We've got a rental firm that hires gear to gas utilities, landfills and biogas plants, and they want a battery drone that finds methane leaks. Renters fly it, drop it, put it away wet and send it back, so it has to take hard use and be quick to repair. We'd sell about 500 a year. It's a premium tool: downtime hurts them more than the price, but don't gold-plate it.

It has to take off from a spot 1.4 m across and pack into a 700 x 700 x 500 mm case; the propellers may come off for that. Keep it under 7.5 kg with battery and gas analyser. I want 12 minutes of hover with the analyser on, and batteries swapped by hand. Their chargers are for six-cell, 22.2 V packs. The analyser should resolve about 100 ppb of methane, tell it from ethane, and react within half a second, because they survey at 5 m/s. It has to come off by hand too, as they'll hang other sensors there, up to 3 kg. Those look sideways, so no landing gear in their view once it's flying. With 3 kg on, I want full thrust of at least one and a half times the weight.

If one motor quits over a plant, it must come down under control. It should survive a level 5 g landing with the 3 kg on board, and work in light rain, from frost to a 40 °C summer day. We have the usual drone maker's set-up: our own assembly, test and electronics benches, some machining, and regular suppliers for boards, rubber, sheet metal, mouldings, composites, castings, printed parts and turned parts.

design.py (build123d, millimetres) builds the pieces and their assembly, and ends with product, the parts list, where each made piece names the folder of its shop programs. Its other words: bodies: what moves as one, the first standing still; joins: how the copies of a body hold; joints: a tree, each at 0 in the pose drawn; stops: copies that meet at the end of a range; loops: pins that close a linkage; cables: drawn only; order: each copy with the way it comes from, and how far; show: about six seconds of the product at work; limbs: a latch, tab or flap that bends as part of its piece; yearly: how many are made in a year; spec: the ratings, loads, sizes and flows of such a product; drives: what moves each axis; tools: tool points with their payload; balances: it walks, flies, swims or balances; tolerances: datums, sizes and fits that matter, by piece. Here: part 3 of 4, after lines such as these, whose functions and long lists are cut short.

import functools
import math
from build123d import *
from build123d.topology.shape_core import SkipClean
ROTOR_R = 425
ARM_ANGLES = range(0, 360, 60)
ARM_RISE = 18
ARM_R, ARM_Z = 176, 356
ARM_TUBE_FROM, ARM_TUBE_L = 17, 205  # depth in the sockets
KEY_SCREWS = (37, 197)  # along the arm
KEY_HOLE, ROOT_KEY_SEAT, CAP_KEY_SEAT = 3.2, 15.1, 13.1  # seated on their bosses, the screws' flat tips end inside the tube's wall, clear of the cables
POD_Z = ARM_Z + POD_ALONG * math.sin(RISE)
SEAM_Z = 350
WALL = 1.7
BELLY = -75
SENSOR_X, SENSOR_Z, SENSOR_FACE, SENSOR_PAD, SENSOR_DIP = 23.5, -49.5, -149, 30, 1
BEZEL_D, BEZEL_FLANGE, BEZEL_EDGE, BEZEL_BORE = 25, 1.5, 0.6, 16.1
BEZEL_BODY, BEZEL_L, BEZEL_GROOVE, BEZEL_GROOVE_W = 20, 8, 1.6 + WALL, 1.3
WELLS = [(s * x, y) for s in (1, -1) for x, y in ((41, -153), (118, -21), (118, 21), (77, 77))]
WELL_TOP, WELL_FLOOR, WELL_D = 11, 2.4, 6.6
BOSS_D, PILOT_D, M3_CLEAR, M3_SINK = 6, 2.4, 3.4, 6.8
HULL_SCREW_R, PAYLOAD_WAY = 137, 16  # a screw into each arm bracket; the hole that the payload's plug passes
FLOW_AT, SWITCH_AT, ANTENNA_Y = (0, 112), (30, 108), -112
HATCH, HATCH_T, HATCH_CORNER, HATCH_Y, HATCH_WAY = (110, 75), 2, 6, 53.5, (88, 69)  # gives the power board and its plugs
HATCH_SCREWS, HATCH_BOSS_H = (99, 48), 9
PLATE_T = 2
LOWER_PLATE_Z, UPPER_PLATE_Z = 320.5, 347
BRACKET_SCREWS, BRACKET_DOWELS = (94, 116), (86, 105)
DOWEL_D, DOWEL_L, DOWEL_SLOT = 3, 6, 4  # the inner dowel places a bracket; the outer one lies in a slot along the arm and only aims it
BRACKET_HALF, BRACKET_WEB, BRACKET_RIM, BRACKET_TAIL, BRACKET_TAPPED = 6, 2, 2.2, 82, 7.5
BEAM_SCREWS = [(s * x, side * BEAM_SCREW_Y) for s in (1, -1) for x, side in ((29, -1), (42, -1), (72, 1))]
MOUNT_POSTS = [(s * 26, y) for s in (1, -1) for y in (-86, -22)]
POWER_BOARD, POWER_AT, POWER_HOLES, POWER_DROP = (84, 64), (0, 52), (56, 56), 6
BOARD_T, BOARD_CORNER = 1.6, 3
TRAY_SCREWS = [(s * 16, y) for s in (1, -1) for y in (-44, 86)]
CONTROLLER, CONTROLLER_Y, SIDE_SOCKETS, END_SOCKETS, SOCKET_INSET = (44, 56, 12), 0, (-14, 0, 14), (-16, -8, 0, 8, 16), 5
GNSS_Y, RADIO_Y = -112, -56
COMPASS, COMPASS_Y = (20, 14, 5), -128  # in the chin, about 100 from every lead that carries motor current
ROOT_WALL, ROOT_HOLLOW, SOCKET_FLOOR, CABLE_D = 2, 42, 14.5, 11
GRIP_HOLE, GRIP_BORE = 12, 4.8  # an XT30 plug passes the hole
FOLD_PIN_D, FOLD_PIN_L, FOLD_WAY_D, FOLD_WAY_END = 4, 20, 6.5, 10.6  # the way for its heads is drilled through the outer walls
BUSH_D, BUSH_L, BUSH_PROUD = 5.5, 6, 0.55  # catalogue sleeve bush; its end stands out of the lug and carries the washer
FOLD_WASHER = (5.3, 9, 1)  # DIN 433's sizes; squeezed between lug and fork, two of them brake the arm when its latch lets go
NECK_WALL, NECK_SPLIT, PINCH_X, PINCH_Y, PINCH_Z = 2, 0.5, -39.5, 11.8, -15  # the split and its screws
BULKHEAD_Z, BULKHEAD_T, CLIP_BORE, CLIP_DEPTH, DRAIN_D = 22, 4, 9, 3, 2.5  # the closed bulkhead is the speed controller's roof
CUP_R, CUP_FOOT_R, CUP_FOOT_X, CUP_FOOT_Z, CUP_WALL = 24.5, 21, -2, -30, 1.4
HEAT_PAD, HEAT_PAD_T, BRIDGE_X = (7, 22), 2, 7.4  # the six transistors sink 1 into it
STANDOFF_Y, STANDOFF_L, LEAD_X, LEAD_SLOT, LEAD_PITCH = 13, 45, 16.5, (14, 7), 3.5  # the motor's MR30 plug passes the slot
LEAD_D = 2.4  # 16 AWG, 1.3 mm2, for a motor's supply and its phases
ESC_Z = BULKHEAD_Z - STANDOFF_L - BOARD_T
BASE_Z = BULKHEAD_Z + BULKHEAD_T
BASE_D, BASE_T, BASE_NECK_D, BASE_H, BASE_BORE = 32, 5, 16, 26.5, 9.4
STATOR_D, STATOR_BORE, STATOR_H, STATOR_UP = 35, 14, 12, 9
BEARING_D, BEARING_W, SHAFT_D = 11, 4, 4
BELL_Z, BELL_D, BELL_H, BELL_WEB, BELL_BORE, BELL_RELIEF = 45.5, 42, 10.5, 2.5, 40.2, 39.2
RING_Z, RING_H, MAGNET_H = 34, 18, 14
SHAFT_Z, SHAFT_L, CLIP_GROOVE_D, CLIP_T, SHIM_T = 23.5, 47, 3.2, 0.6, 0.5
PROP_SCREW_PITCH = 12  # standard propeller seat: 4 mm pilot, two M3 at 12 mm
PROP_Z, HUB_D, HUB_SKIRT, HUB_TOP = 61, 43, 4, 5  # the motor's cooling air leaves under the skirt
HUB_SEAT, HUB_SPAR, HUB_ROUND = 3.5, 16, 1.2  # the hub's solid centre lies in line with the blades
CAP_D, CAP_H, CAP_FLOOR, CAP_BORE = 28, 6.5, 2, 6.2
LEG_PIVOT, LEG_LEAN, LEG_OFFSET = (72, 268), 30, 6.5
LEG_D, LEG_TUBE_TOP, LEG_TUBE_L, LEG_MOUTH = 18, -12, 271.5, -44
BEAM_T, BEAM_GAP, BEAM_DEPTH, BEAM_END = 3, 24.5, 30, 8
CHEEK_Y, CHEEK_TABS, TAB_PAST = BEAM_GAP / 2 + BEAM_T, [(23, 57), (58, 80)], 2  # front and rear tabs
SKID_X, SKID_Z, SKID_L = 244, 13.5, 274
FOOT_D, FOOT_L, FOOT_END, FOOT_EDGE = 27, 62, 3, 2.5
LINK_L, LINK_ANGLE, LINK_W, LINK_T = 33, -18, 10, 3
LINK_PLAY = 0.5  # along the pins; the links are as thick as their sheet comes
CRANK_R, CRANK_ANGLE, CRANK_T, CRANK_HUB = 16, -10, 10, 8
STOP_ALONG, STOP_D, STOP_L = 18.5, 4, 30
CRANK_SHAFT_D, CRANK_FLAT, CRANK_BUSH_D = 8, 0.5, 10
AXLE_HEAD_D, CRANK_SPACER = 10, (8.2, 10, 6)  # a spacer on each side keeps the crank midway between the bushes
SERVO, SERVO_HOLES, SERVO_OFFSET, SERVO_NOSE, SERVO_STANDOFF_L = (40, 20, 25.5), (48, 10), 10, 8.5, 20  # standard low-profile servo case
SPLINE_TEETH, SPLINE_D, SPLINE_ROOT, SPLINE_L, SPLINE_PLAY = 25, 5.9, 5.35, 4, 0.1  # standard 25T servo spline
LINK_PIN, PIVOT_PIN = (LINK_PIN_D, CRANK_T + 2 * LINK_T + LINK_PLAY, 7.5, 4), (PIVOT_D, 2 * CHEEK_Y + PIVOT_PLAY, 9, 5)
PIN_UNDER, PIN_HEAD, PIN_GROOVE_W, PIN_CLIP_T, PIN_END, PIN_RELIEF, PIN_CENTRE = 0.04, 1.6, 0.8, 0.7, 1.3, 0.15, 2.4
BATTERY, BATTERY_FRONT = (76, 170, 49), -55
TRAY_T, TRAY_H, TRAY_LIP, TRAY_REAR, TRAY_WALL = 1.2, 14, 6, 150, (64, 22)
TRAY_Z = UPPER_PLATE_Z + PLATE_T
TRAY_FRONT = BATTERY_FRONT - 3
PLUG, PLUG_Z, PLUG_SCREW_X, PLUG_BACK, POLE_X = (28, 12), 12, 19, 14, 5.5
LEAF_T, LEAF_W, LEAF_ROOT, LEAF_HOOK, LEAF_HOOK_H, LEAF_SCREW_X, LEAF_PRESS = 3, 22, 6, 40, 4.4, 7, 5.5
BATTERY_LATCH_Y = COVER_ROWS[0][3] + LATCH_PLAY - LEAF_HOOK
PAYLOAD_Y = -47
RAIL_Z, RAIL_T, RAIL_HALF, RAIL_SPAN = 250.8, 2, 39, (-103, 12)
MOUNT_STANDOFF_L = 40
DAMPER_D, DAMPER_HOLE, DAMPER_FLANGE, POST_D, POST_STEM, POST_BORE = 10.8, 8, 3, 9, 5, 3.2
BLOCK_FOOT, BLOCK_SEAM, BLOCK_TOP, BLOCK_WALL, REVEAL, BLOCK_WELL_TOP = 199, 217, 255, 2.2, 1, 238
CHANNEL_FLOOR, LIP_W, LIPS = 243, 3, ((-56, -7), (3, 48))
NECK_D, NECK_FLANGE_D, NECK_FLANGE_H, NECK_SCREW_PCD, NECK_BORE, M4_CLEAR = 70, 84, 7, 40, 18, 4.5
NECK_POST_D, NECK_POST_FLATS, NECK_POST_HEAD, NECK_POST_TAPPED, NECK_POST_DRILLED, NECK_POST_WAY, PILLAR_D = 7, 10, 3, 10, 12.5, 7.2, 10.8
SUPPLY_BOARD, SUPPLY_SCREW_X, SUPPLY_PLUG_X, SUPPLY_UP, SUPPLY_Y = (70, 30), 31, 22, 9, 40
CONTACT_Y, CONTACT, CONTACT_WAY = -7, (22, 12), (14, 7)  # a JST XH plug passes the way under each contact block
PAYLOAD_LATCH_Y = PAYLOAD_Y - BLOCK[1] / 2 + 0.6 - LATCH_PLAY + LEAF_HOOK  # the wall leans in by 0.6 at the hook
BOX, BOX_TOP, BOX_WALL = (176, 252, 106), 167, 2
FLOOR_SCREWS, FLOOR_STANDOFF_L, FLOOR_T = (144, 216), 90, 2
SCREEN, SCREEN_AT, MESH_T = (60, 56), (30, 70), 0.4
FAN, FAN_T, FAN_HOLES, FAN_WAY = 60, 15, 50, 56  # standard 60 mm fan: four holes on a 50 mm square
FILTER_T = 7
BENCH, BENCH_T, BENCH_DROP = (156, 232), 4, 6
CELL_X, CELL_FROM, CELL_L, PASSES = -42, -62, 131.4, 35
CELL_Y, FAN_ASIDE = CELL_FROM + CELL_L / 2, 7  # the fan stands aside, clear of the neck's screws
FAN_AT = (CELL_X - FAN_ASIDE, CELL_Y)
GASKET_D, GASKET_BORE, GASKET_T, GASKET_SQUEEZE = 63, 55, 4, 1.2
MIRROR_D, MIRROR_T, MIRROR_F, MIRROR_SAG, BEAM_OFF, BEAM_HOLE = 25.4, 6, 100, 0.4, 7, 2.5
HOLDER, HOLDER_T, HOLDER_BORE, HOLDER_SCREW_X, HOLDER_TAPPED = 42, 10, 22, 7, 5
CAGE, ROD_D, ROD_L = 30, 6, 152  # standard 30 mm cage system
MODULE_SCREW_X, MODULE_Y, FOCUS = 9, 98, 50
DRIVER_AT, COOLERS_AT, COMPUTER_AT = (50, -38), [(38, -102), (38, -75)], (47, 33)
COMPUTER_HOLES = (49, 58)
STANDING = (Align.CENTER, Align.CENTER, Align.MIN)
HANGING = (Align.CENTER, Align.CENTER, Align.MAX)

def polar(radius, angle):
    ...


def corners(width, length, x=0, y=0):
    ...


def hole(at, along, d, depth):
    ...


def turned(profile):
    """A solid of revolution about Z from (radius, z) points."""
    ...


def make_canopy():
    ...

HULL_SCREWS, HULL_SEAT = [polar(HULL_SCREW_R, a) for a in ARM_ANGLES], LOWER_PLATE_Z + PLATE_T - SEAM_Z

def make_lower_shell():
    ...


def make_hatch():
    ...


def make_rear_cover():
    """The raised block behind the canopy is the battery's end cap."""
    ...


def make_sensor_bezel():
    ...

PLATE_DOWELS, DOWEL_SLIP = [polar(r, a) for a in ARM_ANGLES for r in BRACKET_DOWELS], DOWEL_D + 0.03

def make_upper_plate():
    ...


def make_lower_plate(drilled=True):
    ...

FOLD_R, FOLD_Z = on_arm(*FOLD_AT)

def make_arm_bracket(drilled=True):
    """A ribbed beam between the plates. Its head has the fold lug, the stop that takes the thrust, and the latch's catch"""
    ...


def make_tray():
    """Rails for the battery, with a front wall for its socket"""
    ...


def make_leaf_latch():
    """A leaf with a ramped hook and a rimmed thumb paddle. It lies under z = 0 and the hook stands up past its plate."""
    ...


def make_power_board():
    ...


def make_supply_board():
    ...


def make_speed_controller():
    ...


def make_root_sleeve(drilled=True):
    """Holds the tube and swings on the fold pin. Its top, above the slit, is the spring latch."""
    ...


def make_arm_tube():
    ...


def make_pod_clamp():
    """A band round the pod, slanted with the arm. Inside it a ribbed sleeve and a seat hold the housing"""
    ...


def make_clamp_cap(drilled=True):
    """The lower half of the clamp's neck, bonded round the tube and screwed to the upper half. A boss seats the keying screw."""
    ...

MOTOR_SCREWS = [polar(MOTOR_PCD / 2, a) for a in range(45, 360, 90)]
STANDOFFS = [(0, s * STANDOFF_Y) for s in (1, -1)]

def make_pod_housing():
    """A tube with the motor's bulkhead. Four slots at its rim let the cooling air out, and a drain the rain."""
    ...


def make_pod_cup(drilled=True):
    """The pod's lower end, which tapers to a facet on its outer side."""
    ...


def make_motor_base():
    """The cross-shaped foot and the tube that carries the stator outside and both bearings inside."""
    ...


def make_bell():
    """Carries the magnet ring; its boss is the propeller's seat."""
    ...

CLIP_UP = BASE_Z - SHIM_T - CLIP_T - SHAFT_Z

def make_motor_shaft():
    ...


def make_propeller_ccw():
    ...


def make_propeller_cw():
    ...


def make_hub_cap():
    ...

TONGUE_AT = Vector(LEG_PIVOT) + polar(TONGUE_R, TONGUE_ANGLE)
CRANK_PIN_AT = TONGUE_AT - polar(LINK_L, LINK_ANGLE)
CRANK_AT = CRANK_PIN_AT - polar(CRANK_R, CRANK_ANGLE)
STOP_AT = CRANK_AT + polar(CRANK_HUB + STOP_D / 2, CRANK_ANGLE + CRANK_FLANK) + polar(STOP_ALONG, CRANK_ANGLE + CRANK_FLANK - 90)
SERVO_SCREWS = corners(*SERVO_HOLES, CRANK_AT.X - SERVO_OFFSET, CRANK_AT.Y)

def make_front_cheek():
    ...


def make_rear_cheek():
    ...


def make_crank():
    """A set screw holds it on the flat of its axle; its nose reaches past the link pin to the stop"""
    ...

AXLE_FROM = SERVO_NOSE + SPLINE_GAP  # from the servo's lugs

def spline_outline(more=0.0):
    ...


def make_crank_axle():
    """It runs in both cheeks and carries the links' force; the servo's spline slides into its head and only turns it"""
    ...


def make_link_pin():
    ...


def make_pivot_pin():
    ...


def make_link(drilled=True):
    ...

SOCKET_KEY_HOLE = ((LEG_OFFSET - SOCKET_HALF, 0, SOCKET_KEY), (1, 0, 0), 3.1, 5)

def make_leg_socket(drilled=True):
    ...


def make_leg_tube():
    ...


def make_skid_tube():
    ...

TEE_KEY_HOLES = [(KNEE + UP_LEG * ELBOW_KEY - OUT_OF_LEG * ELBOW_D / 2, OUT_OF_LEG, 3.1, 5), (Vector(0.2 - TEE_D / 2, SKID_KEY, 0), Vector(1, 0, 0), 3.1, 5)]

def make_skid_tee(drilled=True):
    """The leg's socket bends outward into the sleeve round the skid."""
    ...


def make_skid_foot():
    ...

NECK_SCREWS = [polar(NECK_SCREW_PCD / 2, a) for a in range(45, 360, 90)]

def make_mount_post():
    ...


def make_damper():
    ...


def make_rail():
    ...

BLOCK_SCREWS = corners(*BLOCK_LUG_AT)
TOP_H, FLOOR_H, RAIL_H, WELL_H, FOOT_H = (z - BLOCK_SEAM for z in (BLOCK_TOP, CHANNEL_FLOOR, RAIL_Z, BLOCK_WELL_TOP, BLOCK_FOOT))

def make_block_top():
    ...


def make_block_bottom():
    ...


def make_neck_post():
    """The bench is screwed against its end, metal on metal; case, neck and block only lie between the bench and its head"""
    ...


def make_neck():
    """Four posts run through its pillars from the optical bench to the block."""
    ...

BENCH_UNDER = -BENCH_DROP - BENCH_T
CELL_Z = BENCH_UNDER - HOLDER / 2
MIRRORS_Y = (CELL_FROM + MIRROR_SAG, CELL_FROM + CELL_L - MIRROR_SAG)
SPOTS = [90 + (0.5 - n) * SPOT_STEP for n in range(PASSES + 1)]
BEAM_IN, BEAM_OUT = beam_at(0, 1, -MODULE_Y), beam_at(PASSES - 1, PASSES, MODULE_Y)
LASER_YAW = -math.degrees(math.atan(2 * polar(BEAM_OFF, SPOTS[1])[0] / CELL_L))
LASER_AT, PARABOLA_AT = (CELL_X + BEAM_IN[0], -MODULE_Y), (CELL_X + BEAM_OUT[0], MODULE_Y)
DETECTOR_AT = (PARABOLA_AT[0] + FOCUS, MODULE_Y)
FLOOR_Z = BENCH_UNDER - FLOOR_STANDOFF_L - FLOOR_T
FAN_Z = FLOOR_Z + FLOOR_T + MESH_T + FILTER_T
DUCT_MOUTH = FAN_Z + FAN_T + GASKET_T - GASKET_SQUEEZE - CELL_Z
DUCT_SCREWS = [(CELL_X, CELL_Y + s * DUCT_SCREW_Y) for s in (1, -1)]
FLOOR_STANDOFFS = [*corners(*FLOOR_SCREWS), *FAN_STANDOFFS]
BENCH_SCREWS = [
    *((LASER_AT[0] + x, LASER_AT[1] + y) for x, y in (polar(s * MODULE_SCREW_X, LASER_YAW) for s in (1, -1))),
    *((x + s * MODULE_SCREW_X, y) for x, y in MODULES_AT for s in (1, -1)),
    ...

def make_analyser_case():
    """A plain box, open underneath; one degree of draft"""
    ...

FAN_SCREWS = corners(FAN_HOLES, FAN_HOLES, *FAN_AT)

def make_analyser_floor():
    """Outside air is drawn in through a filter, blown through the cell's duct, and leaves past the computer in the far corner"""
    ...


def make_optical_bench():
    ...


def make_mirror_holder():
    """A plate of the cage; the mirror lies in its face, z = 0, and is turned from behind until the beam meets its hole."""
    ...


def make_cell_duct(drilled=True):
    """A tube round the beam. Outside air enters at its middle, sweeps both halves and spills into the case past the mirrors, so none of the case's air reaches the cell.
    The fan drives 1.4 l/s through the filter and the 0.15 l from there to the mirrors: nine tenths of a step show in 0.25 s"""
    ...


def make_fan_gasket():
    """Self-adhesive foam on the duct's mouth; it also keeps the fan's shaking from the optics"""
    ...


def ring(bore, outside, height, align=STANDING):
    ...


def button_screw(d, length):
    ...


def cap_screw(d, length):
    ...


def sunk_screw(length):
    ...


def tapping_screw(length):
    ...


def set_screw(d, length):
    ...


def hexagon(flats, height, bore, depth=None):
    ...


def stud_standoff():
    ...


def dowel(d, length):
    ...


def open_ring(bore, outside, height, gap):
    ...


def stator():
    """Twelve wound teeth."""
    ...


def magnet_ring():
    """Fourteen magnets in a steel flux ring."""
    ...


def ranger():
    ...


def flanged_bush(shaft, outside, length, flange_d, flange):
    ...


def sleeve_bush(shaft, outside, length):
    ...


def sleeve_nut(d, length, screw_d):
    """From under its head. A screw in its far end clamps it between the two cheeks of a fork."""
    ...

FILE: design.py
def servo_case():
    """From the face of its lugs, along z toward the cheek; the shaft stands at the origin."""
    length, width, height = SERVO
    with BuildPart() as part:
        with BuildSketch(Plane.XY.offset(SERVO_NOSE)), Locations((-SERVO_OFFSET, 0)):
            RectangleRounded(length, width, 1.5)
        extrude(amount=-height)
        with BuildSketch(), Locations((-SERVO_OFFSET, 0)):
            RectangleRounded(SERVO_HOLES[0] + 6.5, width - 2, 1.5)
            with GridLocations(*SERVO_HOLES, 2, 2):
                Circle(M3_CLEAR / 2, mode=Mode.SUBTRACT)
        extrude(amount=-2.5)
        add(hole((0, 0, 0), (0, 0, 1), SPLINE_D + 0.2, SERVO_NOSE), mode=Mode.SUBTRACT)
    return part.part


def servo_shaft():
    with BuildPart() as part:
        with Locations((0, 0, 0.05)):
            Cylinder(SPLINE_D / 2 + 0.05, SERVO_NOSE - 0.05, align=STANDING)
        with BuildSketch(Plane.XY.offset(SERVO_NOSE)):
            Polygon(*spline_outline(), align=None)
        extrude(amount=SPLINE_L)
    return part.part


def grommet(d, bore, wall):
    r, lip = d / 2, d / 2 + 1.4
    return turned([(bore / 2, -1.5), (lip, -1.5), (lip, 0), (r, 0), (r, wall), (lip, wall), (lip, wall + 1.5), (bore / 2, wall + 1.5)])


def cable_grip():
    """Slit along one side, it closes on an arm's three cables and goes into the socket's floor from the fork."""
    r, lip, bore, floor = GRIP_HOLE / 2 + 0.2, GRIP_HOLE / 2 + 0.6, GRIP_BORE / 2, ARM_TUBE_FROM - SOCKET_FLOOR
    return turned([(bore, -2), (lip, -2), (lip, 0), (r, 0), (r, floor), (lip, floor), (r - 0.6, floor + 3), (bore, floor + 3)])


def lead_seal():
    """Slit along one side, it closes on the motor's three leads; its flange lies under the bulkhead."""
    length, width = LEAD_SLOT
    with BuildPart() as part:
        for more, height in ((1, BULKHEAD_T - 0.2), (2.4, -1.5)):
            with BuildSketch():
                SlotOverall(length + more, width + more, rotation=90)
                with GridLocations(0, LEAD_PITCH, 1, 3):
                    Circle(LEAD_D / 2, mode=Mode.SUBTRACT)
            extrude(amount=height)
    return part.part


def safety_switch():
    return turned([(0, -12), (4.75, -12), (4.75, -WALL), (3.5, -WALL), (3.5, 3.5), (2, 3.5), (2, 7), (0, 7)])


def battery():
    """The pack in its hard case, from its front face; grooves take the tray's lips."""
    width, length, height = BATTERY
    with BuildPart() as part:
        with BuildSketch(Plane.XZ):
            with Locations((0, height / 2)):
                RectangleRounded(width, height, 3)
            with Locations(*((s * width / 2, TRAY_H - 1.5 * TRAY_T) for s in (1, -1))):
                Rectangle(2 * (TRAY_LIP - TRAY_T), TRAY_T + 1, mode=Mode.SUBTRACT)
            Rectangle(42, 6, mode=Mode.SUBTRACT)
        extrude(amount=-length)
        with BuildSketch(Plane.XZ), Locations((0, PLUG_Z - TRAY_T)):
            RectangleRounded(PLUG[0] + 1, PLUG[1] + 1, 2)
        extrude(amount=-9, mode=Mode.SUBTRACT)
    return part.part


def battery_socket():
    """From its flange, along z toward the battery, which its chamfered nose finds. The leads leave downward."""
    with BuildPart() as part:
        with BuildSketch(Plane.XY.offset(-PLUG_BACK)):
            RectangleRounded(*PLUG, 2)
        extrude(amount=PLUG_BACK + TRAY_T + BATTERY_FRONT - TRAY_FRONT + 9)
        chamfer(part.faces().sort_by(Axis.Z)[-1].edges(), 1.2)
        with BuildSketch():
            SlotOverall(2 * PLUG_SCREW_X + 8, PLUG[1] + 3)
            with GridLocations(2 * PLUG_SCREW_X, 0, 2, 1):
                Circle(1.5, mode=Mode.SUBTRACT)
        extrude(amount=-5)
    return part.part


def cased(width, length, height, sockets=()):
    """A unit in its case, standing on z = 0; sockets are (x, y, width, length) at half its height."""
    with BuildPart() as part:
        Box(width, length, height, align=STANDING)
        fillet(part.edges().filter_by(Axis.Z), 2)
        for x, y, w, l in sockets:
            with Locations((x, y, height / 2)):
                Box(w, l, min(6, height - 2), mode=Mode.SUBTRACT)
    return part.part


SOCKETS_X, SOCKETS_Y, SOCKET_DEPTH = CONTROLLER[0] / 2 - SOCKET_INSET, CONTROLLER[1] / 2 - SOCKET_INSET, 4


def flight_controller():
    """Its sockets face up, under the windows of plate and tray."""
    with BuildPart() as part:
        add(cased(*CONTROLLER))
        with BuildSketch(Plane.XY.offset(CONTROLLER[2])):
            with Locations(*((s * SOCKETS_X, y) for s in (1, -1) for y in SIDE_SOCKETS)):
                Rectangle(4.5, 7)
            with Locations(*((x, s * SOCKETS_Y) for s in (1, -1) for x in END_SOCKETS)):
                Rectangle(7, 4.5)
        extrude(amount=-SOCKET_DEPTH, mode=Mode.SUBTRACT)
    return part.part


def satellite_receiver():
    with BuildPart() as part:
        add(cased(38, 38, 7, [(0, 19, 9, 6)]))
        with Locations((0, 0, 7)):
            Box(25, 25, 4, align=STANDING)
    return part.part


def flow_camera():
    with BuildPart() as part:
        add(cased(28, 22, 9, [(0, -11, 8, 6)]))
        Cylinder(6.5, WALL, align=HANGING)
    return part.part

def module(width, length, height, fins=0):
    """A unit of the analyser that hangs under the bench on two screws, with cooling fins below."""
    with BuildPart() as part:
        Box(width, length, height, align=HANGING)
        for k in range(fins):
            with Locations(((k + 0.5) * width / fins - width / 2, 0, -height)):
                Box(1.2, length, 8, align=HANGING)
        add([hole((s * MODULE_SCREW_X, 0, 0), (0, 0, -1), 3, 7) for s in (1, -1)], mode=Mode.SUBTRACT)
    return part.part


def barrel_module(width, length, way, up):
    with BuildPart() as part:
        add(module(width, length, 30, 7))
        add(hole((0, 0, up - HOLDER / 2), way, 14, 22))
    return part.part


def parabola():
    with BuildPart() as part:
        add(module(26, 16, 10))
        with BuildSketch(Plane.XY.offset(-10)):
            Polygon((-8, -8), (8, 8), (-8, 8), align=None)
        extrude(amount=-18)
    return part.part


def cell_mirror():
    with BuildPart() as part:
        Cylinder(MIRROR_D / 2, MIRROR_T, align=HANGING)
        with Locations((0, 0, 2 * MIRROR_F - MIRROR_SAG)):
            Sphere(2 * MIRROR_F, rotation=(90, 0, 0), mode=Mode.SUBTRACT)
        add(hole((BEAM_OFF, 0, 0), (0, 0, -1), BEAM_HOLE, MIRROR_T), mode=Mode.SUBTRACT)
    return part.part


def mesh(width, length, screws=(), thickness=MESH_T):
    with BuildPart() as part:
        with BuildSketch():
            Rectangle(width, length)
            with GridLocations(4, 0, int(width - 16) // 4, 1):
                Rectangle(3.2, length - 18, mode=Mode.SUBTRACT)
            for at in screws:
                with Locations(at):
                    Circle(M3_CLEAR / 2, mode=Mode.SUBTRACT)
        extrude(amount=thickness)
    return part.part


def fan():
    with BuildPart() as part:
        with BuildSketch():
            RectangleRounded(FAN, FAN, 4)
            Circle(FAN_WAY / 2 + 0.5, mode=Mode.SUBTRACT)
            Circle(13)
            with PolarLocations(21, 7):
                Rectangle(17, 2)
            with Locations(*corners(FAN_HOLES, FAN_HOLES)):
                Circle(1.75, mode=Mode.SUBTRACT)
        extrude(amount=FAN_T)
    return part.part


def computer():
    with BuildPart() as part:
        with Locations((0, 0, -8)):
            Box(56, 85, BOARD_T, align=HANGING)
        with Locations(*corners(*COMPUTER_HOLES)):
            Cylinder(2.7, 8, align=HANGING)
            Cylinder(1.5, 7, align=HANGING, mode=Mode.SUBTRACT)
        for x, y, size in ((0, -5, (15, 15, 6)), (-18, 34, (14, 17, 14)), (0, 34, (14, 17, 14)), (18, 32, (16, 21, 13)), (-24, -8, (5, 50, 8))):
            with Locations((x, y, -8 - BOARD_T)):
                Box(*size, align=HANGING)
    return part.part


def slab(width, length, height):
    with BuildPart() as part:
        Box(width, length, height, align=STANDING)
    return part.part


# Places

DOWN, ALONG_PLUS_Y, ALONG_MINUS_Y = Rot(180, 0, 0), Rot(-90, 0, 0), Rot(90, 0, 0)
HULL = Pos(0, 0, SEAM_Z)
ARMS = [Rot(0, 0, a) * Pos(ARM_R, 0, ARM_Z) * Rot(0, -ARM_RISE, 0) for a in ARM_ANGLES]
PODS = [Rot(0, 0, a) * Pos(ROTOR_R, 0, POD_Z) for a in ARM_ANGLES]
FOLDS = [Rot(0, 0, a) * Pos(FOLD_R, 0, FOLD_Z) for a in ARM_ANGLES]
PROPS = [pod * Pos(0, 0, PROP_Z) * Rot(0, 0, 90) for pod in PODS]
SIDES = [Rot(0, 0, a) for a in (0, 180)]
LEGS = [side * Pos(LEG_PIVOT[0], 0, LEG_PIVOT[1]) * Rot(0, -LEG_LEAN, 0) for side in SIDES]
SKIDS = [side * Pos(SKID_X, 0, SKID_Z) for side in SIDES]
CRANKS = [side * Pos(CRANK_AT.X, 0, CRANK_AT.Y) * Rot(0, -CRANK_ANGLE, 0) for side in SIDES]
LINKS = [side * Pos(CRANK_PIN_AT.X, 0, CRANK_PIN_AT.Y) * Rot(0, -LINK_ANGLE, 0) for side in SIDES]
LINK_PINS = [Pos(s * at.X, -LINK_PIN[1] / 2, at.Y) * ALONG_MINUS_Y for s in (1, -1) for at in (CRANK_PIN_AT, TONGUE_AT)]
PIVOT_PINS = [Pos(s * LEG_PIVOT[0], -CHEEK_Y, LEG_PIVOT[1]) * ALONG_MINUS_Y for s in (1, -1)]
SERVO_Y = -CHEEK_Y - SERVO_STANDOFF_L
SERVOS = [Plane((s * CRANK_AT.X, SERVO_Y, CRANK_AT.Y), (s, 0, 0), (0, 1, 0)).location for s in (1, -1)]
SPLINES = [place * Rot(0, 0, s * (90 - CRANK_ANGLE)) for place, s in zip(SERVOS, (1, -1))]
SERVO_POSTS = [Pos(s * x, SERVO_Y, z) * ALONG_PLUS_Y for s in (1, -1) for x, z in SERVO_SCREWS]
SENSORS = [Pos(s * SENSOR_X, SENSOR_FACE, SEAM_Z + SENSOR_Z) * Rot(SENSOR_DIP - 90, 0, 0) * Pos(0, 0, -BEZEL_FLANGE) for s in (1, -1)]
MOUNT = Pos(0, PAYLOAD_Y, BLOCK_SEAM)
CASE = Pos(0, PAYLOAD_Y, BOX_TOP)
HOLDERS = [CASE * Pos(CELL_X, y, CELL_Z) * Rot(0, 0, turn) * ALONG_MINUS_Y for y, turn in zip(MIRRORS_Y, (180, 0))]
LATCHES = [Pos(0, BATTERY_LATCH_Y, TRAY_Z), Pos(0, PAYLOAD_LATCH_Y, RAIL_Z + RAIL_T) * DOWN]
POWER_Z = LOWER_PLATE_Z - POWER_DROP
DECK_Z, BELLY_Z, SUPPLY_Z = LOWER_PLATE_Z + PLATE_T, SEAM_Z + BELLY, BLOCK_FOOT + BLOCK_WALL + SUPPLY_UP
BEARINGS_Z = (BASE_Z, BASE_Z + BASE_H - BEARING_W)
CONTACT_H = (RAIL_Z - CHANNEL_FLOOR) / 2


def into_hole(at, along, *_):
    """The place of a screw whose head bears at a hole's mouth."""
    return Plane(at, z_dir=-Vector(along)).location


def in_groove(grip):
    """The place of a pin's clip; it is open upward, and goes on from below."""
    return Pos(0, 0, -grip - PIN_CLIP_T) * Rot(0, 0, 90)


def under_bench(at):
    return CASE * Pos(*at, BENCH_UNDER)


if __name__ == "__main__":
    bracket, root, arm_tube, clamp, housing, cup = make_arm_bracket(), make_root_sleeve(), make_arm_tube(), make_pod_clamp(), make_pod_housing(), make_pod_cup()
    base, bell, shaft, cap, esc = make_motor_base(), make_bell(), make_motor_shaft(), make_hub_cap(), make_speed_controller()
    ccw, cw, bezel, latch = make_propeller_ccw(), make_propeller_cw(), make_sensor_bezel(), make_leaf_latch()
    leg_socket, leg_tube, tee, skid, foot = make_leg_socket(), make_leg_tube(), make_skid_tee(), make_skid_tube(), make_skid_foot()
    clamp_cap, post, damper, holder = make_clamp_cap(), make_mount_post(), make_damper(), make_mirror_holder()
    m3 = {length: button_screw(3, length) for length in (6, 8, 10, 12, 16, 30)}
    post_screw, neck_screw, neck_post = cap_screw(3, 40), cap_screw(4, 12), make_neck_post()
    tapping = {length: tapping_screw(length) for length in (6.5, 9.5)}
    nut, cheek_screw, sunk, grub, stud = hexagon(5.5, 4, 3), sunk_screw(8), sunk_screw(16), set_screw(3, (HOLDER - CAGE - ROD_D) / 2), stud_standoff()
    outer_ring, inner_ring, distance = ring(6.5, BEARING_D, BEARING_W), ring(SHAFT_D, 6.4, BEARING_W), ring(SHAFT_D + 0.1, 5.5, BASE_H - 2 * BEARING_W)
    coils, magnets, e_clip = stator(), magnet_ring(), open_ring(CLIP_GROOVE_D, 7, CLIP_T, 2.7)
    shim, thrust_washer = ring(SHAFT_D + 0.05, 6.2, SHIM_T), ring(SHAFT_D + 0.05, 6.2, 1)
    bush, fold_washer = sleeve_bush(FOLD_PIN_D, BUSH_D, BUSH_L), ring(*FOLD_WASHER)
    fold_pin, bracket_dowel = sleeve_nut(FOLD_PIN_D, FOLD_PIN_L, 3), dowel(DOWEL_D, DOWEL_L)
    grip, seal, axle, crank_spacer = cable_grip(), lead_seal(), make_crank_axle(), ring(*CRANK_SPACER)
    crank, link, stop_pin, link_pin, pivot_pin = make_crank(), make_link(), dowel(STOP_D, STOP_L), make_link_pin(), make_pivot_pin()
    link_clip, pivot_clip = open_ring(LINK_PIN[3], 9, PIN_CLIP_T, 3.3), open_ring(PIVOT_PIN[3], 11, PIN_CLIP_T, 4.1)
    servo, output, crank_bush, servo_standoff = servo_case(), servo_shaft(), flanged_bush(CRANK_SHAFT_D, CRANK_BUSH_D, BEAM_T, 15, 1), hexagon(5.5, SERVO_STANDOFF_L, 3, 8)
    crank_screw, mirror_screw = set_screw(4, 4), set_screw(3, 8)
    sonar, circlip, spacer, washer = ranger(), open_ring(19, 24, 1.2, 5), ring(3.2, 6, POWER_DROP), ring(3.2, 9, 0.8)
    mount_standoff, floor_standoff = hexagon(5.5, MOUNT_STANDOFF_L, 3, 10), hexagon(5.5, FLOOR_STANDOFF_L, 3, 10)
    rod, concave, cooler, heat_pad, contacts = dowel(ROD_D, ROD_L), cell_mirror(), module(44, 22, 8, 8), slab(*HEAT_PAD, HEAT_PAD_T), slab(*CONTACT, CONTACT_H)
    assembly = Compound(children=[
        Pos(0, 0, LOWER_PLATE_Z) * make_lower_plate(),  # Lower plate
        Pos(0, 0, UPPER_PLATE_Z) * make_upper_plate(),  # Upper plate
        *[fold * bracket for fold in FOLDS],  # Arm bracket
        *[Pos(*p, LOWER_PLATE_Z) * bracket_dowel for p in PLATE_DOWELS],  # Bracket dowel
        *[Pos(*polar(r, a), LOWER_PLATE_Z) * DOWN * m3[8] for a in ARM_ANGLES for r in BRACKET_SCREWS],  # Lower plate screw
        *[Pos(*polar(r, a), TRAY_Z) * m3[8] for a in ARM_ANGLES for r in BRACKET_SCREWS],  # Upper plate screw
        Pos(0, 0, LEG_PIVOT[1]) * Rot(0, 0, 180) * make_front_cheek(),  # Front cheek
        Pos(0, 0, LEG_PIVOT[1]) * make_rear_cheek(),  # Rear cheek
        *[Pos(*p, DECK_Z) * m3[10] for p in BEAM_SCREWS],  # Beam screw
        *[Pos(*p, LOWER_PLATE_Z - BEAM_T) * DOWN * nut for p in BEAM_SCREWS],  # Beam nut
        Pos(*POWER_AT, POWER_Z) * Rot(0, 180, 0) * make_power_board(),  # Power board
        *[Pos(*p, POWER_Z) * spacer for p in corners(*POWER_HOLES, *POWER_AT)],  # Board spacer
        *[Pos(*p, DECK_Z) * m3[16] for p in corners(*POWER_HOLES, *POWER_AT)],  # Board screw
        *[Pos(*p, POWER_Z - BOARD_T) * DOWN * nut for p in corners(*POWER_HOLES, *POWER_AT)],  # Board nut
        Pos(0, CONTROLLER_Y, DECK_Z) * slab(36, 40, 3),  # Controller pad
        Pos(0, CONTROLLER_Y, DECK_Z + 3) * flight_controller(),  # Flight controller
        Pos(0, RADIO_Y, DECK_Z) * cased(42, 26, 10, [(0, 13, 9, 6)]),  # Telemetry radio
        Pos(0, GNSS_Y, TRAY_Z) * satellite_receiver(),  # Satellite receiver
        Pos(0, COMPASS_Y, BELLY_Z + WALL) * cased(*COMPASS, [(-COMPASS[0] / 2, 0, 6, 8)]),  # Compass
        Pos(0, 0, TRAY_Z) * make_tray(),  # Tray
        *[Pos(*p, TRAY_Z + TRAY_T) * m3[8] for p in TRAY_SCREWS],  # Tray screw
        *[Pos(*p, UPPER_PLATE_Z) * DOWN * nut for p in TRAY_SCREWS],  # Tray nut
        Pos(0, TRAY_FRONT - TRAY_T, TRAY_Z + PLUG_Z) * ALONG_PLUS_Y * battery_socket(),  # Battery socket
        *[Pos(s * PLUG_SCREW_X, TRAY_FRONT, TRAY_Z + PLUG_Z) * ALONG_PLUS_Y * m3[6] for s in (1, -1)],  # Socket screw
        *[place * latch for place in LATCHES],  # Leaf latch
        *[place * tapping[9.5] for s in (1, -1) for place in (Pos(s * LEAF_SCREW_X, BATTERY_LATCH_Y, TRAY_Z + TRAY_T), Pos(s * LEAF_SCREW_X, PAYLOAD_LATCH_Y, RAIL_Z) * DOWN)],  # Latch screw
        Pos(0, BATTERY_FRONT, TRAY_Z + TRAY_T) * battery(),  # Battery
        HULL * make_rear_cover(),  # Rear cover
        HULL * make_canopy(),  # Canopy
        HULL * make_lower_shell(),  # Lower shell
        *[HULL * Pos(*p, WELL_TOP - WELL_FLOOR) * DOWN * tapping[9.5] for p in WELLS],  # Shell screw
        *[HULL * Pos(*p, HULL_SEAT - WELL_FLOOR) * DOWN * m3[8] for p in HULL_SCREWS],  # Hull screw
        Pos(0, PAYLOAD_Y + CONTACT_Y, BELLY_Z) * grommet(PAYLOAD_WAY, 3, WALL),  # Belly grommet
        *[place * bezel for place in SENSORS],  # Sensor bezel
        *[place * Pos(0, 0, 0.6) * sonar for place in SENSORS],  # Ranger
        *[place * Pos(0, 0, BEZEL_GROOVE) * circlip for place in SENSORS],  # Bezel clip
        Pos(0, HATCH_Y, BELLY_Z - HATCH_T) * make_hatch(),  # Hatch
        *[Pos(*p, BELLY_Z - HATCH_T) * DOWN * tapping[9.5] for p in corners(*HATCH_SCREWS, 0, HATCH_Y)],  # Hatch screw
        Pos(0, ANTENNA_Y, BELLY_Z + WALL) * slab(47, 7, 1),  # Radio antenna
        Pos(*FLOW_AT, BELLY_Z + WALL) * flow_camera(),  # Flow camera
        Pos(*SWITCH_AT, BELLY_Z) * DOWN * safety_switch(),  # Safety switch
        Pos(*SWITCH_AT, BELLY_Z) * DOWN * hexagon(10, 2, 7),  # Switch nut
        *[arm * root for arm in ARMS],  # Root sleeve
        *[fold * Pos(0, FOLD_PIN_L / 2, 0) * ALONG_PLUS_Y * fold_pin for fold in FOLDS],  # Fold pin
        *[fold * Pos(0, -FOLD_PIN_L / 2, 0) * ALONG_MINUS_Y * m3[8] for fold in FOLDS],  # Fold screw
        *[fold * side * Pos(0, BRACKET_HALF + BUSH_PROUD, 0) * ALONG_MINUS_Y * bush for fold in FOLDS for side in SIDES],  # Fold bush
        *[fold * side * Pos(0, BRACKET_HALF, 0) * ALONG_PLUS_Y * fold_washer for fold in FOLDS for side in SIDES],  # Fold washer
        *[arm * Pos(SOCKET_FLOOR, 0, 0) * Rot(0, 90, 0) * grip for arm in ARMS],  # Cable grip
        *[arm * Pos(ARM_TUBE_FROM, 0, 0) * Rot(0, 90, 0) * arm_tube for arm in ARMS],  # Arm tube
        *[arm * Pos(KEY_SCREWS[0], 0, -ROOT_KEY_SEAT) * DOWN * m3[8] for arm in ARMS],  # Root screw
        *[arm * Pos(KEY_SCREWS[1], 0, -CAP_KEY_SEAT) * DOWN * m3[6] for arm in ARMS],  # Keying screw
        *[pod * clamp for pod in PODS],  # Pod clamp
        *[pod * clamp_cap for pod in PODS],  # Clamp cap
        *[pod * Pos(PINCH_X, s * PINCH_Y, PINCH_Z) * DOWN * tapping[9.5] for pod in PODS for s in (1, -1)],  # Pinch screw
        *[pod * housing for pod in PODS],  # Pod housing
        *[pod * Pos(LEAD_X, 0, BULKHEAD_Z) * seal for pod in PODS],  # Lead seal
        *[pod * cup for pod in PODS],  # Pod cup
        *[pod * Pos(*p, BULKHEAD_Z) * stud for pod in PODS for p in STANDOFFS],  # Pod standoff
        *[pod * Pos(0, 0, ESC_Z) * esc for pod in PODS],  # Speed controller
        *[pod * Pos(BRIDGE_X, 0, ESC_Z - HEAT_PAD_T) * heat_pad for pod in PODS],  # Heat pad
        *[pod * Pos(*p, CUP_FOOT_Z + 0.04) * DOWN * sunk for pod in PODS for p in STANDOFFS],  # Cup screw
        *[pod * Pos(0, 0, BASE_Z) * base for pod in PODS],  # Motor base
        *[pod * Pos(*p, BULKHEAD_Z) * DOWN * m3[10] for pod in PODS for p in MOTOR_SCREWS],  # Motor screw
        *[pod * Pos(0, 0, BASE_Z + STATOR_UP) * coils for pod in PODS],  # Stator
        *[pod * Pos(0, 0, z) * outer_ring for pod in PODS for z in BEARINGS_Z],  # Bearing outer ring
        *[pod * Pos(0, 0, z) * inner_ring for pod in PODS for z in BEARINGS_Z],  # Bearing inner ring
        *[pod * Pos(0, 0, BASE_Z + BEARING_W) * distance for pod in PODS],  # Bearing spacer
        *[pod * Pos(0, 0, BELL_Z) * bell for pod in PODS],  # Bell
        *[pod * Pos(0, 0, RING_Z) * magnets for pod in PODS],  # Magnet ring
        *[pod * Pos(0, 0, SHAFT_Z) * shaft for pod in PODS],  # Motor shaft
        *[pod * Pos(0, 0, BASE_Z + BASE_H) * thrust_washer for pod in PODS],  # Thrust washer
        *[pod * Pos(0, 0, BASE_Z - SHIM_T) * shim for pod in PODS],  # Shim
        *[pod * Pos(0, 0, SHAFT_Z + CLIP_UP) * e_clip for pod in PODS],  # Shaft clip
        *[place * ccw for place in PROPS[::2]],  # Propeller CCW
        *[place * cw for place in PROPS[1::2]],  # Propeller CW
        *[place * Pos(0, 0, HUB_SEAT) * cap for place in PROPS],  # Hub cap
        *[place * Pos(s * PROP_SCREW_PITCH / 2, 0, HUB_SEAT + CAP_FLOOR) * m3[12] for place in PROPS for s in (1, -1)],  # Propeller screw
        *[leg * leg_socket for leg in LEGS],  # Leg socket
        *[place * pivot_pin for place in PIVOT_PINS],  # Pivot pin
        *[place * in_groove(PIVOT_PIN[1]) * pivot_clip for place in PIVOT_PINS],  # Pivot clip
        *[Pos(s * STOP_AT.X, -STOP_L / 2, STOP_AT.Y) * ALONG_PLUS_Y * stop_pin for s in (1, -1)],  # Stop pin
        *[Pos(s * CRANK_AT.X, 0, CRANK_AT.Y) * side * Pos(0, BEAM_GAP / 2, 0) * ALONG_PLUS_Y * crank_bush for side in SIDES for s in (1, -1)],  # Crank bush
        *[place * servo_standoff for place in SERVO_POSTS],  # Servo standoff
        *[place * Pos(0, 0, SERVO_STANDOFF_L + BEAM_T - 0.04) * cheek_screw for place in SERVO_POSTS],  # Cheek screw
        *[place * Pos(0, 0, -2.5) * DOWN * m3[8] for place in SERVO_POSTS],  # Servo screw
        *[place * servo for place in SERVOS],  # Servo case
        *[place * output for place in SPLINES],  # Servo shaft
        *[place * Pos(0, 0, AXLE_FROM) * axle for place in SPLINES],  # Crank axle
        *[place * side * Pos(0, CRANK_T / 2, 0) * ALONG_PLUS_Y * crank_spacer for place in CRANKS for side in SIDES],  # Crank spacer
        *[place * Pos(0, CRANK_T / 2, 0) * ALONG_MINUS_Y * crank for place in CRANKS],  # Crank
        *[place * Pos(0, 0, CRANK_FLAT - CRANK_SHAFT_D / 2 - 4) * DOWN * crank_screw for place in CRANKS],  # Crank screw
        *[place * Pos(0, (s * (CRANK_T + LINK_T + LINK_PLAY) + LINK_T) / 2, 0) * ALONG_MINUS_Y * link for place in LINKS for s in (1, -1)],  # Link
        *[place * link_pin for place in LINK_PINS],  # Link pin
        *[place * in_groove(LINK_PIN[1]) * link_clip for place in LINK_PINS],  # Link clip
        *[leg * Pos(LEG_OFFSET, 0, LEG_TUBE_TOP - LEG_TUBE_L) * Rot(0, 0, 180) * leg_tube for leg in LEGS],  # Leg tube
        *[screwed * tapping[6.5] for leg, skid_at in zip(LEGS, SKIDS) for screwed in (leg * into_hole(*SOCKET_KEY_HOLE), *(skid_at * into_hole(*h) for h in TEE_KEY_HOLES))],  # Leg screw
        *[place * tee for place in SKIDS],  # Skid tee
        *[place * Pos(0, -SKID_L / 2, 0) * ALONG_PLUS_Y * Rot(0, 0, 180) * skid for place in SKIDS],  # Skid tube
        *[place * turn * Pos(0, -SKID_L / 2 - FOOT_END, 0) * ALONG_PLUS_Y * foot for place in SKIDS for turn in SIDES],  # Skid foot
        *[Pos(*p, LOWER_PLATE_Z - MOUNT_STANDOFF_L) * mount_standoff for p in MOUNT_POSTS],  # Mount standoff
        *[Pos(*p, DECK_Z) * m3[8] for p in MOUNT_POSTS],  # Standoff screw
        *[Pos(*p, RAIL_Z - DAMPER_FLANGE) * post for p in MOUNT_POSTS],  # Mount post
        *[Pos(*p, RAIL_Z - DAMPER_FLANGE) * damper for p in MOUNT_POSTS],  # Damper
        *[Pos(*p, RAIL_Z - DAMPER_FLANGE) * DOWN * washer for p in MOUNT_POSTS],  # Damper washer
        *[Pos(*p, RAIL_Z - DAMPER_FLANGE - 0.8) * DOWN * post_screw for p in MOUNT_POSTS],  # Post screw
        Pos(0, 0, RAIL_Z) * make_rail(),  # Rail
        Pos(0, PAYLOAD_Y + CONTACT_Y, RAIL_Z - CONTACT_H) * contacts,  # Spring contacts
        Pos(0, PAYLOAD_Y + CONTACT_Y, CHANNEL_FLOOR) * contacts,  # Contact pads
        MOUNT * make_block_top(),  # Block top
        MOUNT * make_block_bottom(),  # Block bottom
        *[MOUNT * Pos(*p, WELL_H - WELL_FLOOR) * DOWN * tapping[9.5] for p in BLOCK_SCREWS],  # Block screw
        Pos(0, PAYLOAD_Y + SUPPLY_Y, SUPPLY_Z) * make_supply_board(),  # Supply board
        *[Pos(s * SUPPLY_SCREW_X, PAYLOAD_Y + SUPPLY_Y, SUPPLY_Z + BOARD_T) * tapping[9.5] for s in (1, -1)],  # Supply screw
        CASE * make_neck(),  # Neck
        *[CASE * Pos(*p, -BENCH_DROP) * neck_post for p in NECK_SCREWS],  # Neck post
        *[under_bench(p) * DOWN * neck_screw for p in NECK_SCREWS],  # Neck screw
        CASE * make_analyser_case(),  # Analyser case
        under_bench((0, 0)) * make_optical_bench(),  # Optical bench
        under_bench((0, 0)) * grommet(NECK_BORE, 12, BENCH_T),  # Grommet
        *[CASE * Pos(*p, -BENCH_DROP) * m3[8] for p in BENCH_SCREWS],  # Bench screw
        *[place * holder for place in HOLDERS],  # Mirror holder
        *[place * Rot(0, 0, turn) * concave for place, turn in zip(HOLDERS, (180 - SPOTS[0], SPOTS[-1] % 360))],  # Cell mirror
        *[place * Pos(0, -MIRROR_D / 2 - 8, -MIRROR_T / 2) * ALONG_MINUS_Y * mirror_screw for place in HOLDERS],  # Mirror screw
        *[CASE * Pos(CELL_X + x, CELL_FROM + (CELL_L - ROD_L) / 2, CELL_Z + z) * ALONG_PLUS_Y * rod for x, z in corners(CAGE, CAGE)],  # Cage rod
        *[place * Pos(math.copysign(HOLDER / 2, x), y, -HOLDER_T / 2) * Rot(0, math.copysign(90, x), 0) * grub for place in HOLDERS for x, y in corners(CAGE, CAGE)],  # Rod screw
        CASE * Pos(CELL_X, CELL_Y, CELL_Z) * make_cell_duct(),  # Cell duct
        *[CASE * Pos(*p, -BENCH_DROP) * tapping[9.5] for p in DUCT_SCREWS],  # Duct screw
        CASE * Pos(*FAN_AT, CELL_Z + DUCT_MOUTH - GASKET_T) * make_fan_gasket(),  # Fan gasket
        under_bench(LASER_AT) * Rot(0, 0, LASER_YAW) * barrel_module(32, 30, (0, 1, 0), BEAM_IN[1]),  # Laser
        under_bench(PARABOLA_AT) * parabola(),  # Parabolic mirror
        under_bench(DETECTOR_AT) * barrel_module(32, 24, (-1, 0, 0), BEAM_OUT[1]),  # Photodetector
        under_bench(DRIVER_AT) * module(44, 24, 14, 8),  # Laser driver
        *[under_bench(p) * cooler for p in COOLERS_AT],  # Cooler controller
        under_bench(COMPUTER_AT) * computer(),  # Computer
        *[under_bench(p) * DOWN * floor_standoff for p in FLOOR_STANDOFFS],  # Floor standoff
        CASE * Pos(0, 0, FLOOR_Z) * make_analyser_floor(),  # Analyser floor
        CASE * Pos(*SCREEN_AT, FLOOR_Z + FLOOR_T) * mesh(SCREEN[0] + 12, SCREEN[1] + 12),  # Air screen
        CASE * Pos(*FAN_AT, FLOOR_Z + FLOOR_T) * mesh(FAN, FAN, corners(FAN_HOLES, FAN_HOLES)),  # Fan screen
        CASE * Pos(*FAN_AT, FAN_Z - FILTER_T) * mesh(FAN, FAN, corners(FAN_HOLES, FAN_HOLES), FILTER_T),  # Air filter
        CASE * Pos(*FAN_AT, FAN_Z) * fan(),  # Fan
        *[CASE * Pos(*p, FLOOR_Z) * DOWN * m3[30] for p in FAN_SCREWS],  # Fan screw
        *[CASE * Pos(*p, FAN_Z + FAN_T) * nut for p in FAN_SCREWS],  # Fan nut
        *[CASE * Pos(*p, FLOOR_Z) * DOWN * m3[8] for p in FLOOR_STANDOFFS],  # Floor screw
    ])

# Product


def copies(name, count=1, first=1):
    return [f"{name}-{k}" for k in range(first, first + count)]


def share(k, counts):
    """The copies that belong to the k-th arm or leg; counts says how many of each piece one has."""
    return [copy for name, count in counts.items() for copy in copies(name, count, k * count + 1)]


def point(place, x=0.0, y=0.0, z=0.0):
    return [round(v, 3) for v in (place * Pos(x, y, z)).position]


def way(place, x, y, z):
    return [round(v, 5) for v in (place * Pos(x, y, z)).position - place.position]


def made(name, material, finish, **more):
    return {name: {"folder": name.lower().replace(" ", "_"), "material": material, "finish": finish, **more}}


def bought(name, what, finish=None, grams=None, **more):
    return {name: {"bought": what, **({"finish": finish} if finish else {}), **({"grams": grams} if grams else {}), **more}}


def thread(start, end, d=3, pitch=0.5, male=False):
    return {"male": male, "d": d, "pitch": pitch, "from": list(start), "to": list(end)}


def put(names, coming, travel):
    return {"put": [names] if isinstance(names, str) else names, "from": list(coming), "travel": travel}


def group(name, steps, coming, travel):
    return [{"group": name, "steps": steps}, put("@" + name, coming, travel)]


UP, BELOW, AFT, AHEAD = (0, 0, 1), (0, 0, -1), (0, 1, 0), (0, -1, 0)
INTO_CHIN = way(SENSORS[0], 0, 0, 1)
WHITE, BLACK, ALLOY, NYLON = "#f1f1ef plastic", "#1d1d1f plastic", "aluminium 6061-T6", "PA6-GF30"
MODULE_THREADS = [thread((s * MODULE_SCREW_X, 0, 0), (s * MODULE_SCREW_X, 0, -7)) for s in (1, -1)]
LOCKED, DARKENED = " stainless, with locking patch", " black zinc plated"
SCREWS = {
    "ISO7380 M3x6" + LOCKED: ["Socket screw"],
    "ISO7380 M3x10" + LOCKED: ["Motor screw"],
    "ISO7380 M3x8" + LOCKED: ["Lower plate screw", "Upper plate screw", "Hull screw", "Standoff screw", "Servo screw", "Bench screw", "Floor screw"],
    "ISO4762 M3x40" + LOCKED: ["Post screw"],
    "ISO4762 M4x12" + LOCKED: ["Neck screw"],
    "ISO10642 M3x8" + LOCKED: ["Cheek screw"],
    "ISO10642 M3x16" + LOCKED: ["Cup screw"],
    "ISO4026 M3x3" + LOCKED: ["Rod screw"],
    "ISO4026 M4x4" + LOCKED: ["Crank screw"],
    "ISO4026 M3x8 stainless, with nylon tip": ["Mirror screw"],
    "ISO7380 M3x6" + DARKENED + ", with locking patch": ["Keying screw"],
    "ISO7380 M3x8" + DARKENED + ", with locking patch": ["Root screw", "Fold screw"],
    "ISO7380 M3x12" + DARKENED + ", with locking ribs under the head": ["Propeller screw"],  # they come out for transport and lock again
    "ISO7380 M3x8": ["Tray screw"],
    "ISO7380 M3x10": ["Beam screw"],
    "ISO7380 M3x16": ["Board screw"],
    "ISO7380 M3x30": ["Fan screw"],
    "ISO10511 M3": ["Board nut", "Tray nut", "Beam nut", "Fan nut"],
    "TAPPING 2.9x6.5" + DARKENED: ["Leg screw"],
    "TAPPING 2.9x9.5" + DARKENED: ["Pinch screw"],
    "TAPPING 2.9x9.5": ["Shell screw", "Hatch screw", "Block screw", "Latch screw", "Supply screw", "Duct screw"],
    "ISO2338 3x6": ["Bracket dowel"],
    "DIN6799 3.2": ["Shaft clip"],
    "DIN6799 4": ["Link clip"],
    "DIN6799 5": ["Pivot clip"],
}
PIECES = {}
for entry in (
    *(made(name, "ASA", WHITE) for name in ("Canopy", "Lower shell", "Rear cover", "Block top", "Block bottom", "Neck", "Analyser case", "Analyser floor", "Hatch")),
    *(made(name, NYLON, BLACK) for name in ("Root sleeve", "Pod clamp", "Clamp cap", "Propeller CCW", "Propeller CW", "Leg socket", "Skid tee")),
    *(made(name, ALLOY, "aluminium") for name in ("Arm tube", "Pod housing", "Bell", "Motor base", "Mount post", "Mirror holder", "Optical bench", "Rail")),
    *(made(name, ALLOY, "#1d1d1f paint") for name in ("Hub cap", "Sensor bezel")),
    *(made(name, "aluminium 7075-T6", "#1d1d1f paint") for name in ("Leg tube", "Skid tube", "Link")),
    *(made(name, "aluminium 7075-T6", "aluminium") for name in ("Crank", "Crank axle")),
    made("Neck post", ALLOY, "aluminium", threads=[thread((0, 0, 0), (0, 0, NECK_POST_TAPPED), 4, 0.7)]),
    made("Cell duct", "ASA", BLACK),
    made("Fan gasket", "foam", "#55555a plastic"),
    *(made(name, "aluminium 7075-T6", "#2a2a2c paint") for name in ("Upper plate", "Lower plate")),
    *(made(name, "aluminium A380", "aluminium") for name in ("Pod cup",)),
    *(made(name, "FR4", "green plastic") for name in ("Power board", "Supply board", "Speed controller")),
    made("Arm bracket", "aluminium A380", "#1d1d1f paint"),
    made("Tray", "aluminium 5052-H32", "aluminium"),
    *(made(name, "aluminium 5052-H32", "#f1f1ef paint") for name in ("Front cheek", "Rear cheek")),
    made("Leaf latch", "acetal (POM)", WHITE),
    *(made(name, "stainless steel 420", "stainless steel") for name in ("Motor shaft", "Pivot pin")),
    made("Link pin", "stainless steel 420", "blackened steel"),
    made("Skid foot", "rubber EPDM", "black rubber"),
    made("Damper", "silicone", "#d8d8d6 plastic"),
    *(bought(name, what, "blackened steel" if DARKENED in what else "stainless steel") for what, names in SCREWS.items() for name in names),
    *(bought(name, "frameless brushless motor 3512, 400 rpm/V, 22 V 25 A, 16 AWG leads", finish, grams) for name, finish, grams in (("Stator", "copper", 52), ("Magnet ring", "blackened steel", 26))),
    bought("Bearing spacer", "spacer sleeve 4.1 x 5.5 x 18.5", "aluminium"),
    *(bought(name, "ball bearing 694ZZ 4 x 11 x 4", "steel", grams) for name, grams in (("Bearing outer ring", 1.2), ("Bearing inner ring", 0.5))),
    bought("Shim", "shim washer 4 x 6.2 x 0.5", "steel"),
    bought("Thrust washer", "shim washer 4 x 6.2 x 1", "steel"),
    bought("Fold bush", "polymer plain sleeve bush 4 x 5.5 x 6", "#3a3a3c plastic", material="acetal (POM)"),
    bought("Fold washer", "polyurethane rubber friction washer 5.3 x 9 x 1, 90 Shore A", "black rubber", material="TPU"),
    bought("Crank spacer", "spacer sleeve 8.2 x 10 x 6", "aluminium"),
    bought("Fold pin", "sleeve nut M3, 4 x 20, button head, hardened 416 stainless, black", "blackened steel", 1.8, threads=[thread((0, 0, -FOLD_PIN_L), (0, 0, 10 - FOLD_PIN_L))]),
    *(bought(name, "low-profile servo 40 x 20, 12 to 26 V 0.6 A, 1 N m stall, 300 deg/s, 180 deg, 25T spline", finish, grams) for name, finish, grams in (("Servo case", "#2b2b2e plastic", 42), ("Servo shaft", "stainless steel", 3))),
    bought("Crank bush", "flanged polymer plain bush 8 x 10 x 4, flange 15 x 1", "#3a3a3c plastic", material="acetal (POM)"),
    bought("Servo standoff", f"aluminium standoff M3 x {SERVO_STANDOFF_L}, female-female", "aluminium", 1.1, threads=[thread((0, 0, 0), (0, 0, 8)), thread((0, 0, SERVO_STANDOFF_L), (0, 0, SERVO_STANDOFF_L - 8))]),
    bought("Stop pin", "hardened stainless dowel pin ISO 8734, 4 x 30", "stainless steel"),
    bought("Pod standoff", "aluminium standoff M3 x 45, male-female, with locking patch", "aluminium", 2.4, threads=[thread((0, 0, 0), (0, 0, 6), male=True), thread((0, 0, -STANDOFF_L), (0, 0, 10 - STANDOFF_L))]),
    *(bought(name, f"aluminium standoff M3 x {h}, female-female", "aluminium", h / 16, threads=[thread((0, 0, 0), (0, 0, 10)), thread((0, 0, h), (0, 0, h - 10))]) for name, h in (("Mount standoff", MOUNT_STANDOFF_L), ("Floor standoff", FLOOR_STANDOFF_L))),
    bought("Board spacer", "nylon spacer 3.2 x 6 x 6", WHITE, material="PA6"),
    bought("Damper washer", "ISO7093 M3 large washer", "stainless steel"),
    bought("Bezel clip", "circlip DIN 471 20 x 1.2", "blackened steel"),
    bought("Battery", "battery pack, lithium polymer 6S 22.2 V 10 Ah 15C in hard case, with fuse, protection board and thermistor", "#2b2b2e plastic", 1350),
    bought("Battery socket", "anti-spark panel connector, 2 pole, right-angle, 150 A", "#d9a514 plastic", 20, threads=[thread((s * PLUG_SCREW_X, 0, 0), (s * PLUG_SCREW_X, 0, -5)) for s in (1, -1)]),
    bought("Flight controller", "flight controller with inertial unit and barometer, 5 V 3 W", "#2b2b2e plastic", 36),
    bought("Controller pad", "self-adhesive damping foam 36 x 40 x 3", "#55555a plastic", material="foam"),
    bought("Telemetry radio", "telemetry and control radio 2.4 GHz, 5 V 2 W", "#2b2b2e plastic", 18),
    bought("Satellite receiver", "GNSS receiver with patch antenna, 5 V 0.5 W", "#b9a583 plastic", 24),
    bought("Compass", "three-axis magnetometer module, 5 V 0.05 W", "#2b2b2e plastic", 3),
    bought("Flow camera", "optical flow camera with 12 degree lens and laser height sensor, 5 V 0.5 W", "#2b2b2e plastic", 6),
    bought("Ranger", "sealed ultrasonic ranger 16 mm, 5 V 0.1 W", "aluminium", 5),
    bought("Safety switch", "push button M7, 5 V 0.1 A", "#c0281e plastic", 3, threads=[thread((0, 0, -WALL), (0, 0, 3.5), 7, 0.75, True)]),
    bought("Switch nut", "panel nut M7x0.75", "steel", 1, threads=[thread((0, 0, 0), (0, 0, 2), 7, 0.75)]),
    bought("Spring contacts", "spring-pin connector, 4 pole, 30 V 3 A: pin block", BLACK, 1),
    bought("Contact pads", "spring-pin connector, 4 pole, 30 V 3 A: pad block", "brass", 1),
    bought("Cell mirror", "gold concave mirror 25.4 mm, f 100, with 2.5 mm beam hole", "brass", 7, material="glass"),
    bought("Cage rod", "hard-anodised aluminium precision shaft 6 x 152", "aluminium", material=ALLOY),  # it grows with the bench, so that heat doesn't strain the cell
    bought("Laser", "DFB laser 3.3 um 10 mW with cooler, collimator, tip-tilt mount and heat sink, 5 V 2 W", "#2b2b2e paint", 85),
    bought("Parabolic mirror", "gold off-axis parabolic mirror, f 50, on a tip-tilt mount", "brass", 25),
    bought("Photodetector", "cooled MCT photodetector with amplifier and heat sink, 5 V 2 W", "#2b2b2e paint", 75),
    bought("Laser driver", "laser current driver 250 mA with temperature interlock, 5 V 1 W", "aluminium", 35),
    bought("Cooler controller", "thermoelectric cooler controller, 5 V 1 W", "aluminium", 20),
    bought("Computer", "single-board computer with 16-bit converters and weather sensor, 5 V 4 W", "green plastic", 70, threads=[thread((x, y, 0), (x, y, -7)) for x, y in corners(*COMPUTER_HOLES)]),
    bought("Grommet", "rubber grommet 18 x 12 x 4", "black rubber", material="rubber"),
    bought("Cable grip", "split rubber cable grommet, strain relief, 12 mm hole, 4.8 mm bundle", "black rubber", material="rubber"),
    bought("Belly grommet", "split rubber grommet 16 x 3 x 1.7", "black rubber", material="rubber"),
    bought("Lead seal", "split silicone lead seal, oval 14 x 7, three ways for 2.4 mm leads", "black rubber", material="silicone"),
    bought("Air screen", "stainless wire mesh 72 x 68", "stainless steel", 3),
    bought("Fan screen", "stainless mesh fan filter 60 mm", "stainless steel", 3),
    bought("Air filter", "pleated particle filter ePM1 55 %, in a frame for a 60 mm fan", "#d8d8d6 plastic", 7),
    bought("Fan", "axial fan 60 x 60 x 15, 5 V 2 W, 60 Pa at shut-off, 36 m3/h in free air", BLACK, 35),
    bought("Heat pad", "self-adhesive thermal gap pad 7 x 22 x 2, 5 W/mK", "#7d8aa0 plastic", 0.9, material="silicone"),
    bought("Radio antenna", "self-adhesive dipole antenna 2.4 GHz with coaxial lead", BLACK, 2),
):
    PIECES.update(entry)
for name in ("Laser", "Parabolic mirror", "Photodetector", "Laser driver", "Cooler controller"):
    PIECES[name]["threads"] = MODULE_THREADS

ARM_PIECES = {"Root sleeve": 1, "Fold pin": 1, "Fold screw": 1, "Cable grip": 1, "Arm tube": 1, "Root screw": 1, "Keying screw": 1, "Pod clamp": 1, "Clamp cap": 1, "Pinch screw": 2, "Pod housing": 1, "Lead seal": 1, "Pod cup": 1, "Pod standoff": 2, "Speed controller": 1, "Heat pad": 1, "Cup screw": 2, "Motor base": 1, "Motor screw": 4, "Stator": 1, "Bearing outer ring": 2}
ROTOR_PIECES = {"Bearing inner ring": 2, "Bearing spacer": 1, "Bell": 1, "Magnet ring": 1, "Motor shaft": 1, "Thrust washer": 1, "Shim": 1, "Shaft clip": 1, "Hub cap": 1, "Propeller screw": 2}
LEG_PIECES = {"Leg socket": 1, "Leg tube": 1, "Skid tee": 1, "Skid tube": 1, "Skid foot": 2, "Leg screw": 3}
CRANK_PIECES, LINK_PIECES = {"Crank": 1, "Crank screw": 1, "Crank axle": 1, "Crank spacer": 2, "Servo shaft": 1}, {"Link": 2, "Link pin": 2, "Link clip": 2}
ANALYSER_PIECES = {
    "Contact pads": 1, "Block top": 1, "Block bottom": 1, "Block screw": 4, "Supply board": 1, "Supply screw": 2, "Neck": 1, "Neck screw": 4, "Neck post": 4, "Analyser case": 1,
    "Optical bench": 1, "Grommet": 1, "Bench screw": len(BENCH_SCREWS), "Mirror holder": 2, "Cell mirror": 2, "Mirror screw": 2, "Cage rod": 4, "Rod screw": 8, "Laser": 1, "Parabolic mirror": 1, "Photodetector": 1,
    "Laser driver": 1, "Cooler controller": 2, "Computer": 1, "Floor standoff": len(FLOOR_STANDOFFS), "Analyser floor": 1, "Air screen": 1, "Fan screen": 1, "Air filter": 1, "Fan": 1, "Fan screw": 4, "Fan nut": 4, "Floor screw": len(FLOOR_STANDOFFS),
    "Cell duct": 1, "Duct screw": 2, "Fan gasket": 1,
}
PROPELLERS = [f"Propeller {hand}-{k}" for k in (1, 2, 3) for hand in ("CCW", "CW")]

BODIES = {"frame": ["Lower plate-1"], "battery": ["Battery-1", "Rear cover-1"], "analyser": share(0, ANALYSER_PIECES)}
JOINS = [
    ["Controller pad-1", "Lower plate-1", "glue"], ["Flight controller-1", "Controller pad-1", "glue"], ["Telemetry radio-1", "Lower plate-1", "glue"],
    ["Satellite receiver-1", "Upper plate-1", "glue"], ["Flow camera-1", "Lower shell-1", "glue"], ["Rear cover-1", "Battery-1", "glue"],
    ["Radio antenna-1", "Lower shell-1", "glue"], ["Compass-1", "Lower shell-1", "glue"], ["Air screen-1", "Analyser floor-1", "glue"],
    ["Spring contacts-1", "Rail-1", "glue"], ["Contact pads-1", "Block top-1", "glue"], *([post, "Block bottom-1", "press"] for post in copies("Neck post", 4)),
    ["Fan gasket-1", "Cell duct-1", "glue"], *([f"{name} clip-{k}", f"{name} pin-{k}", "snap"] for name, count in (("Pivot", 2), ("Link", 4)) for k in range(1, count + 1)),
]
JOINTS, LOOPS, STOPS, LIMBS, DRIVES = [], [], [], [], []
for k in (1, 2):
    JOINS += [[f"Ranger-{k}", f"Sensor bezel-{k}", "glue"], [f"Sensor bezel-{k}", "Lower shell-1", "glue"], [f"Bezel clip-{k}", f"Sensor bezel-{k}", "snap"]]
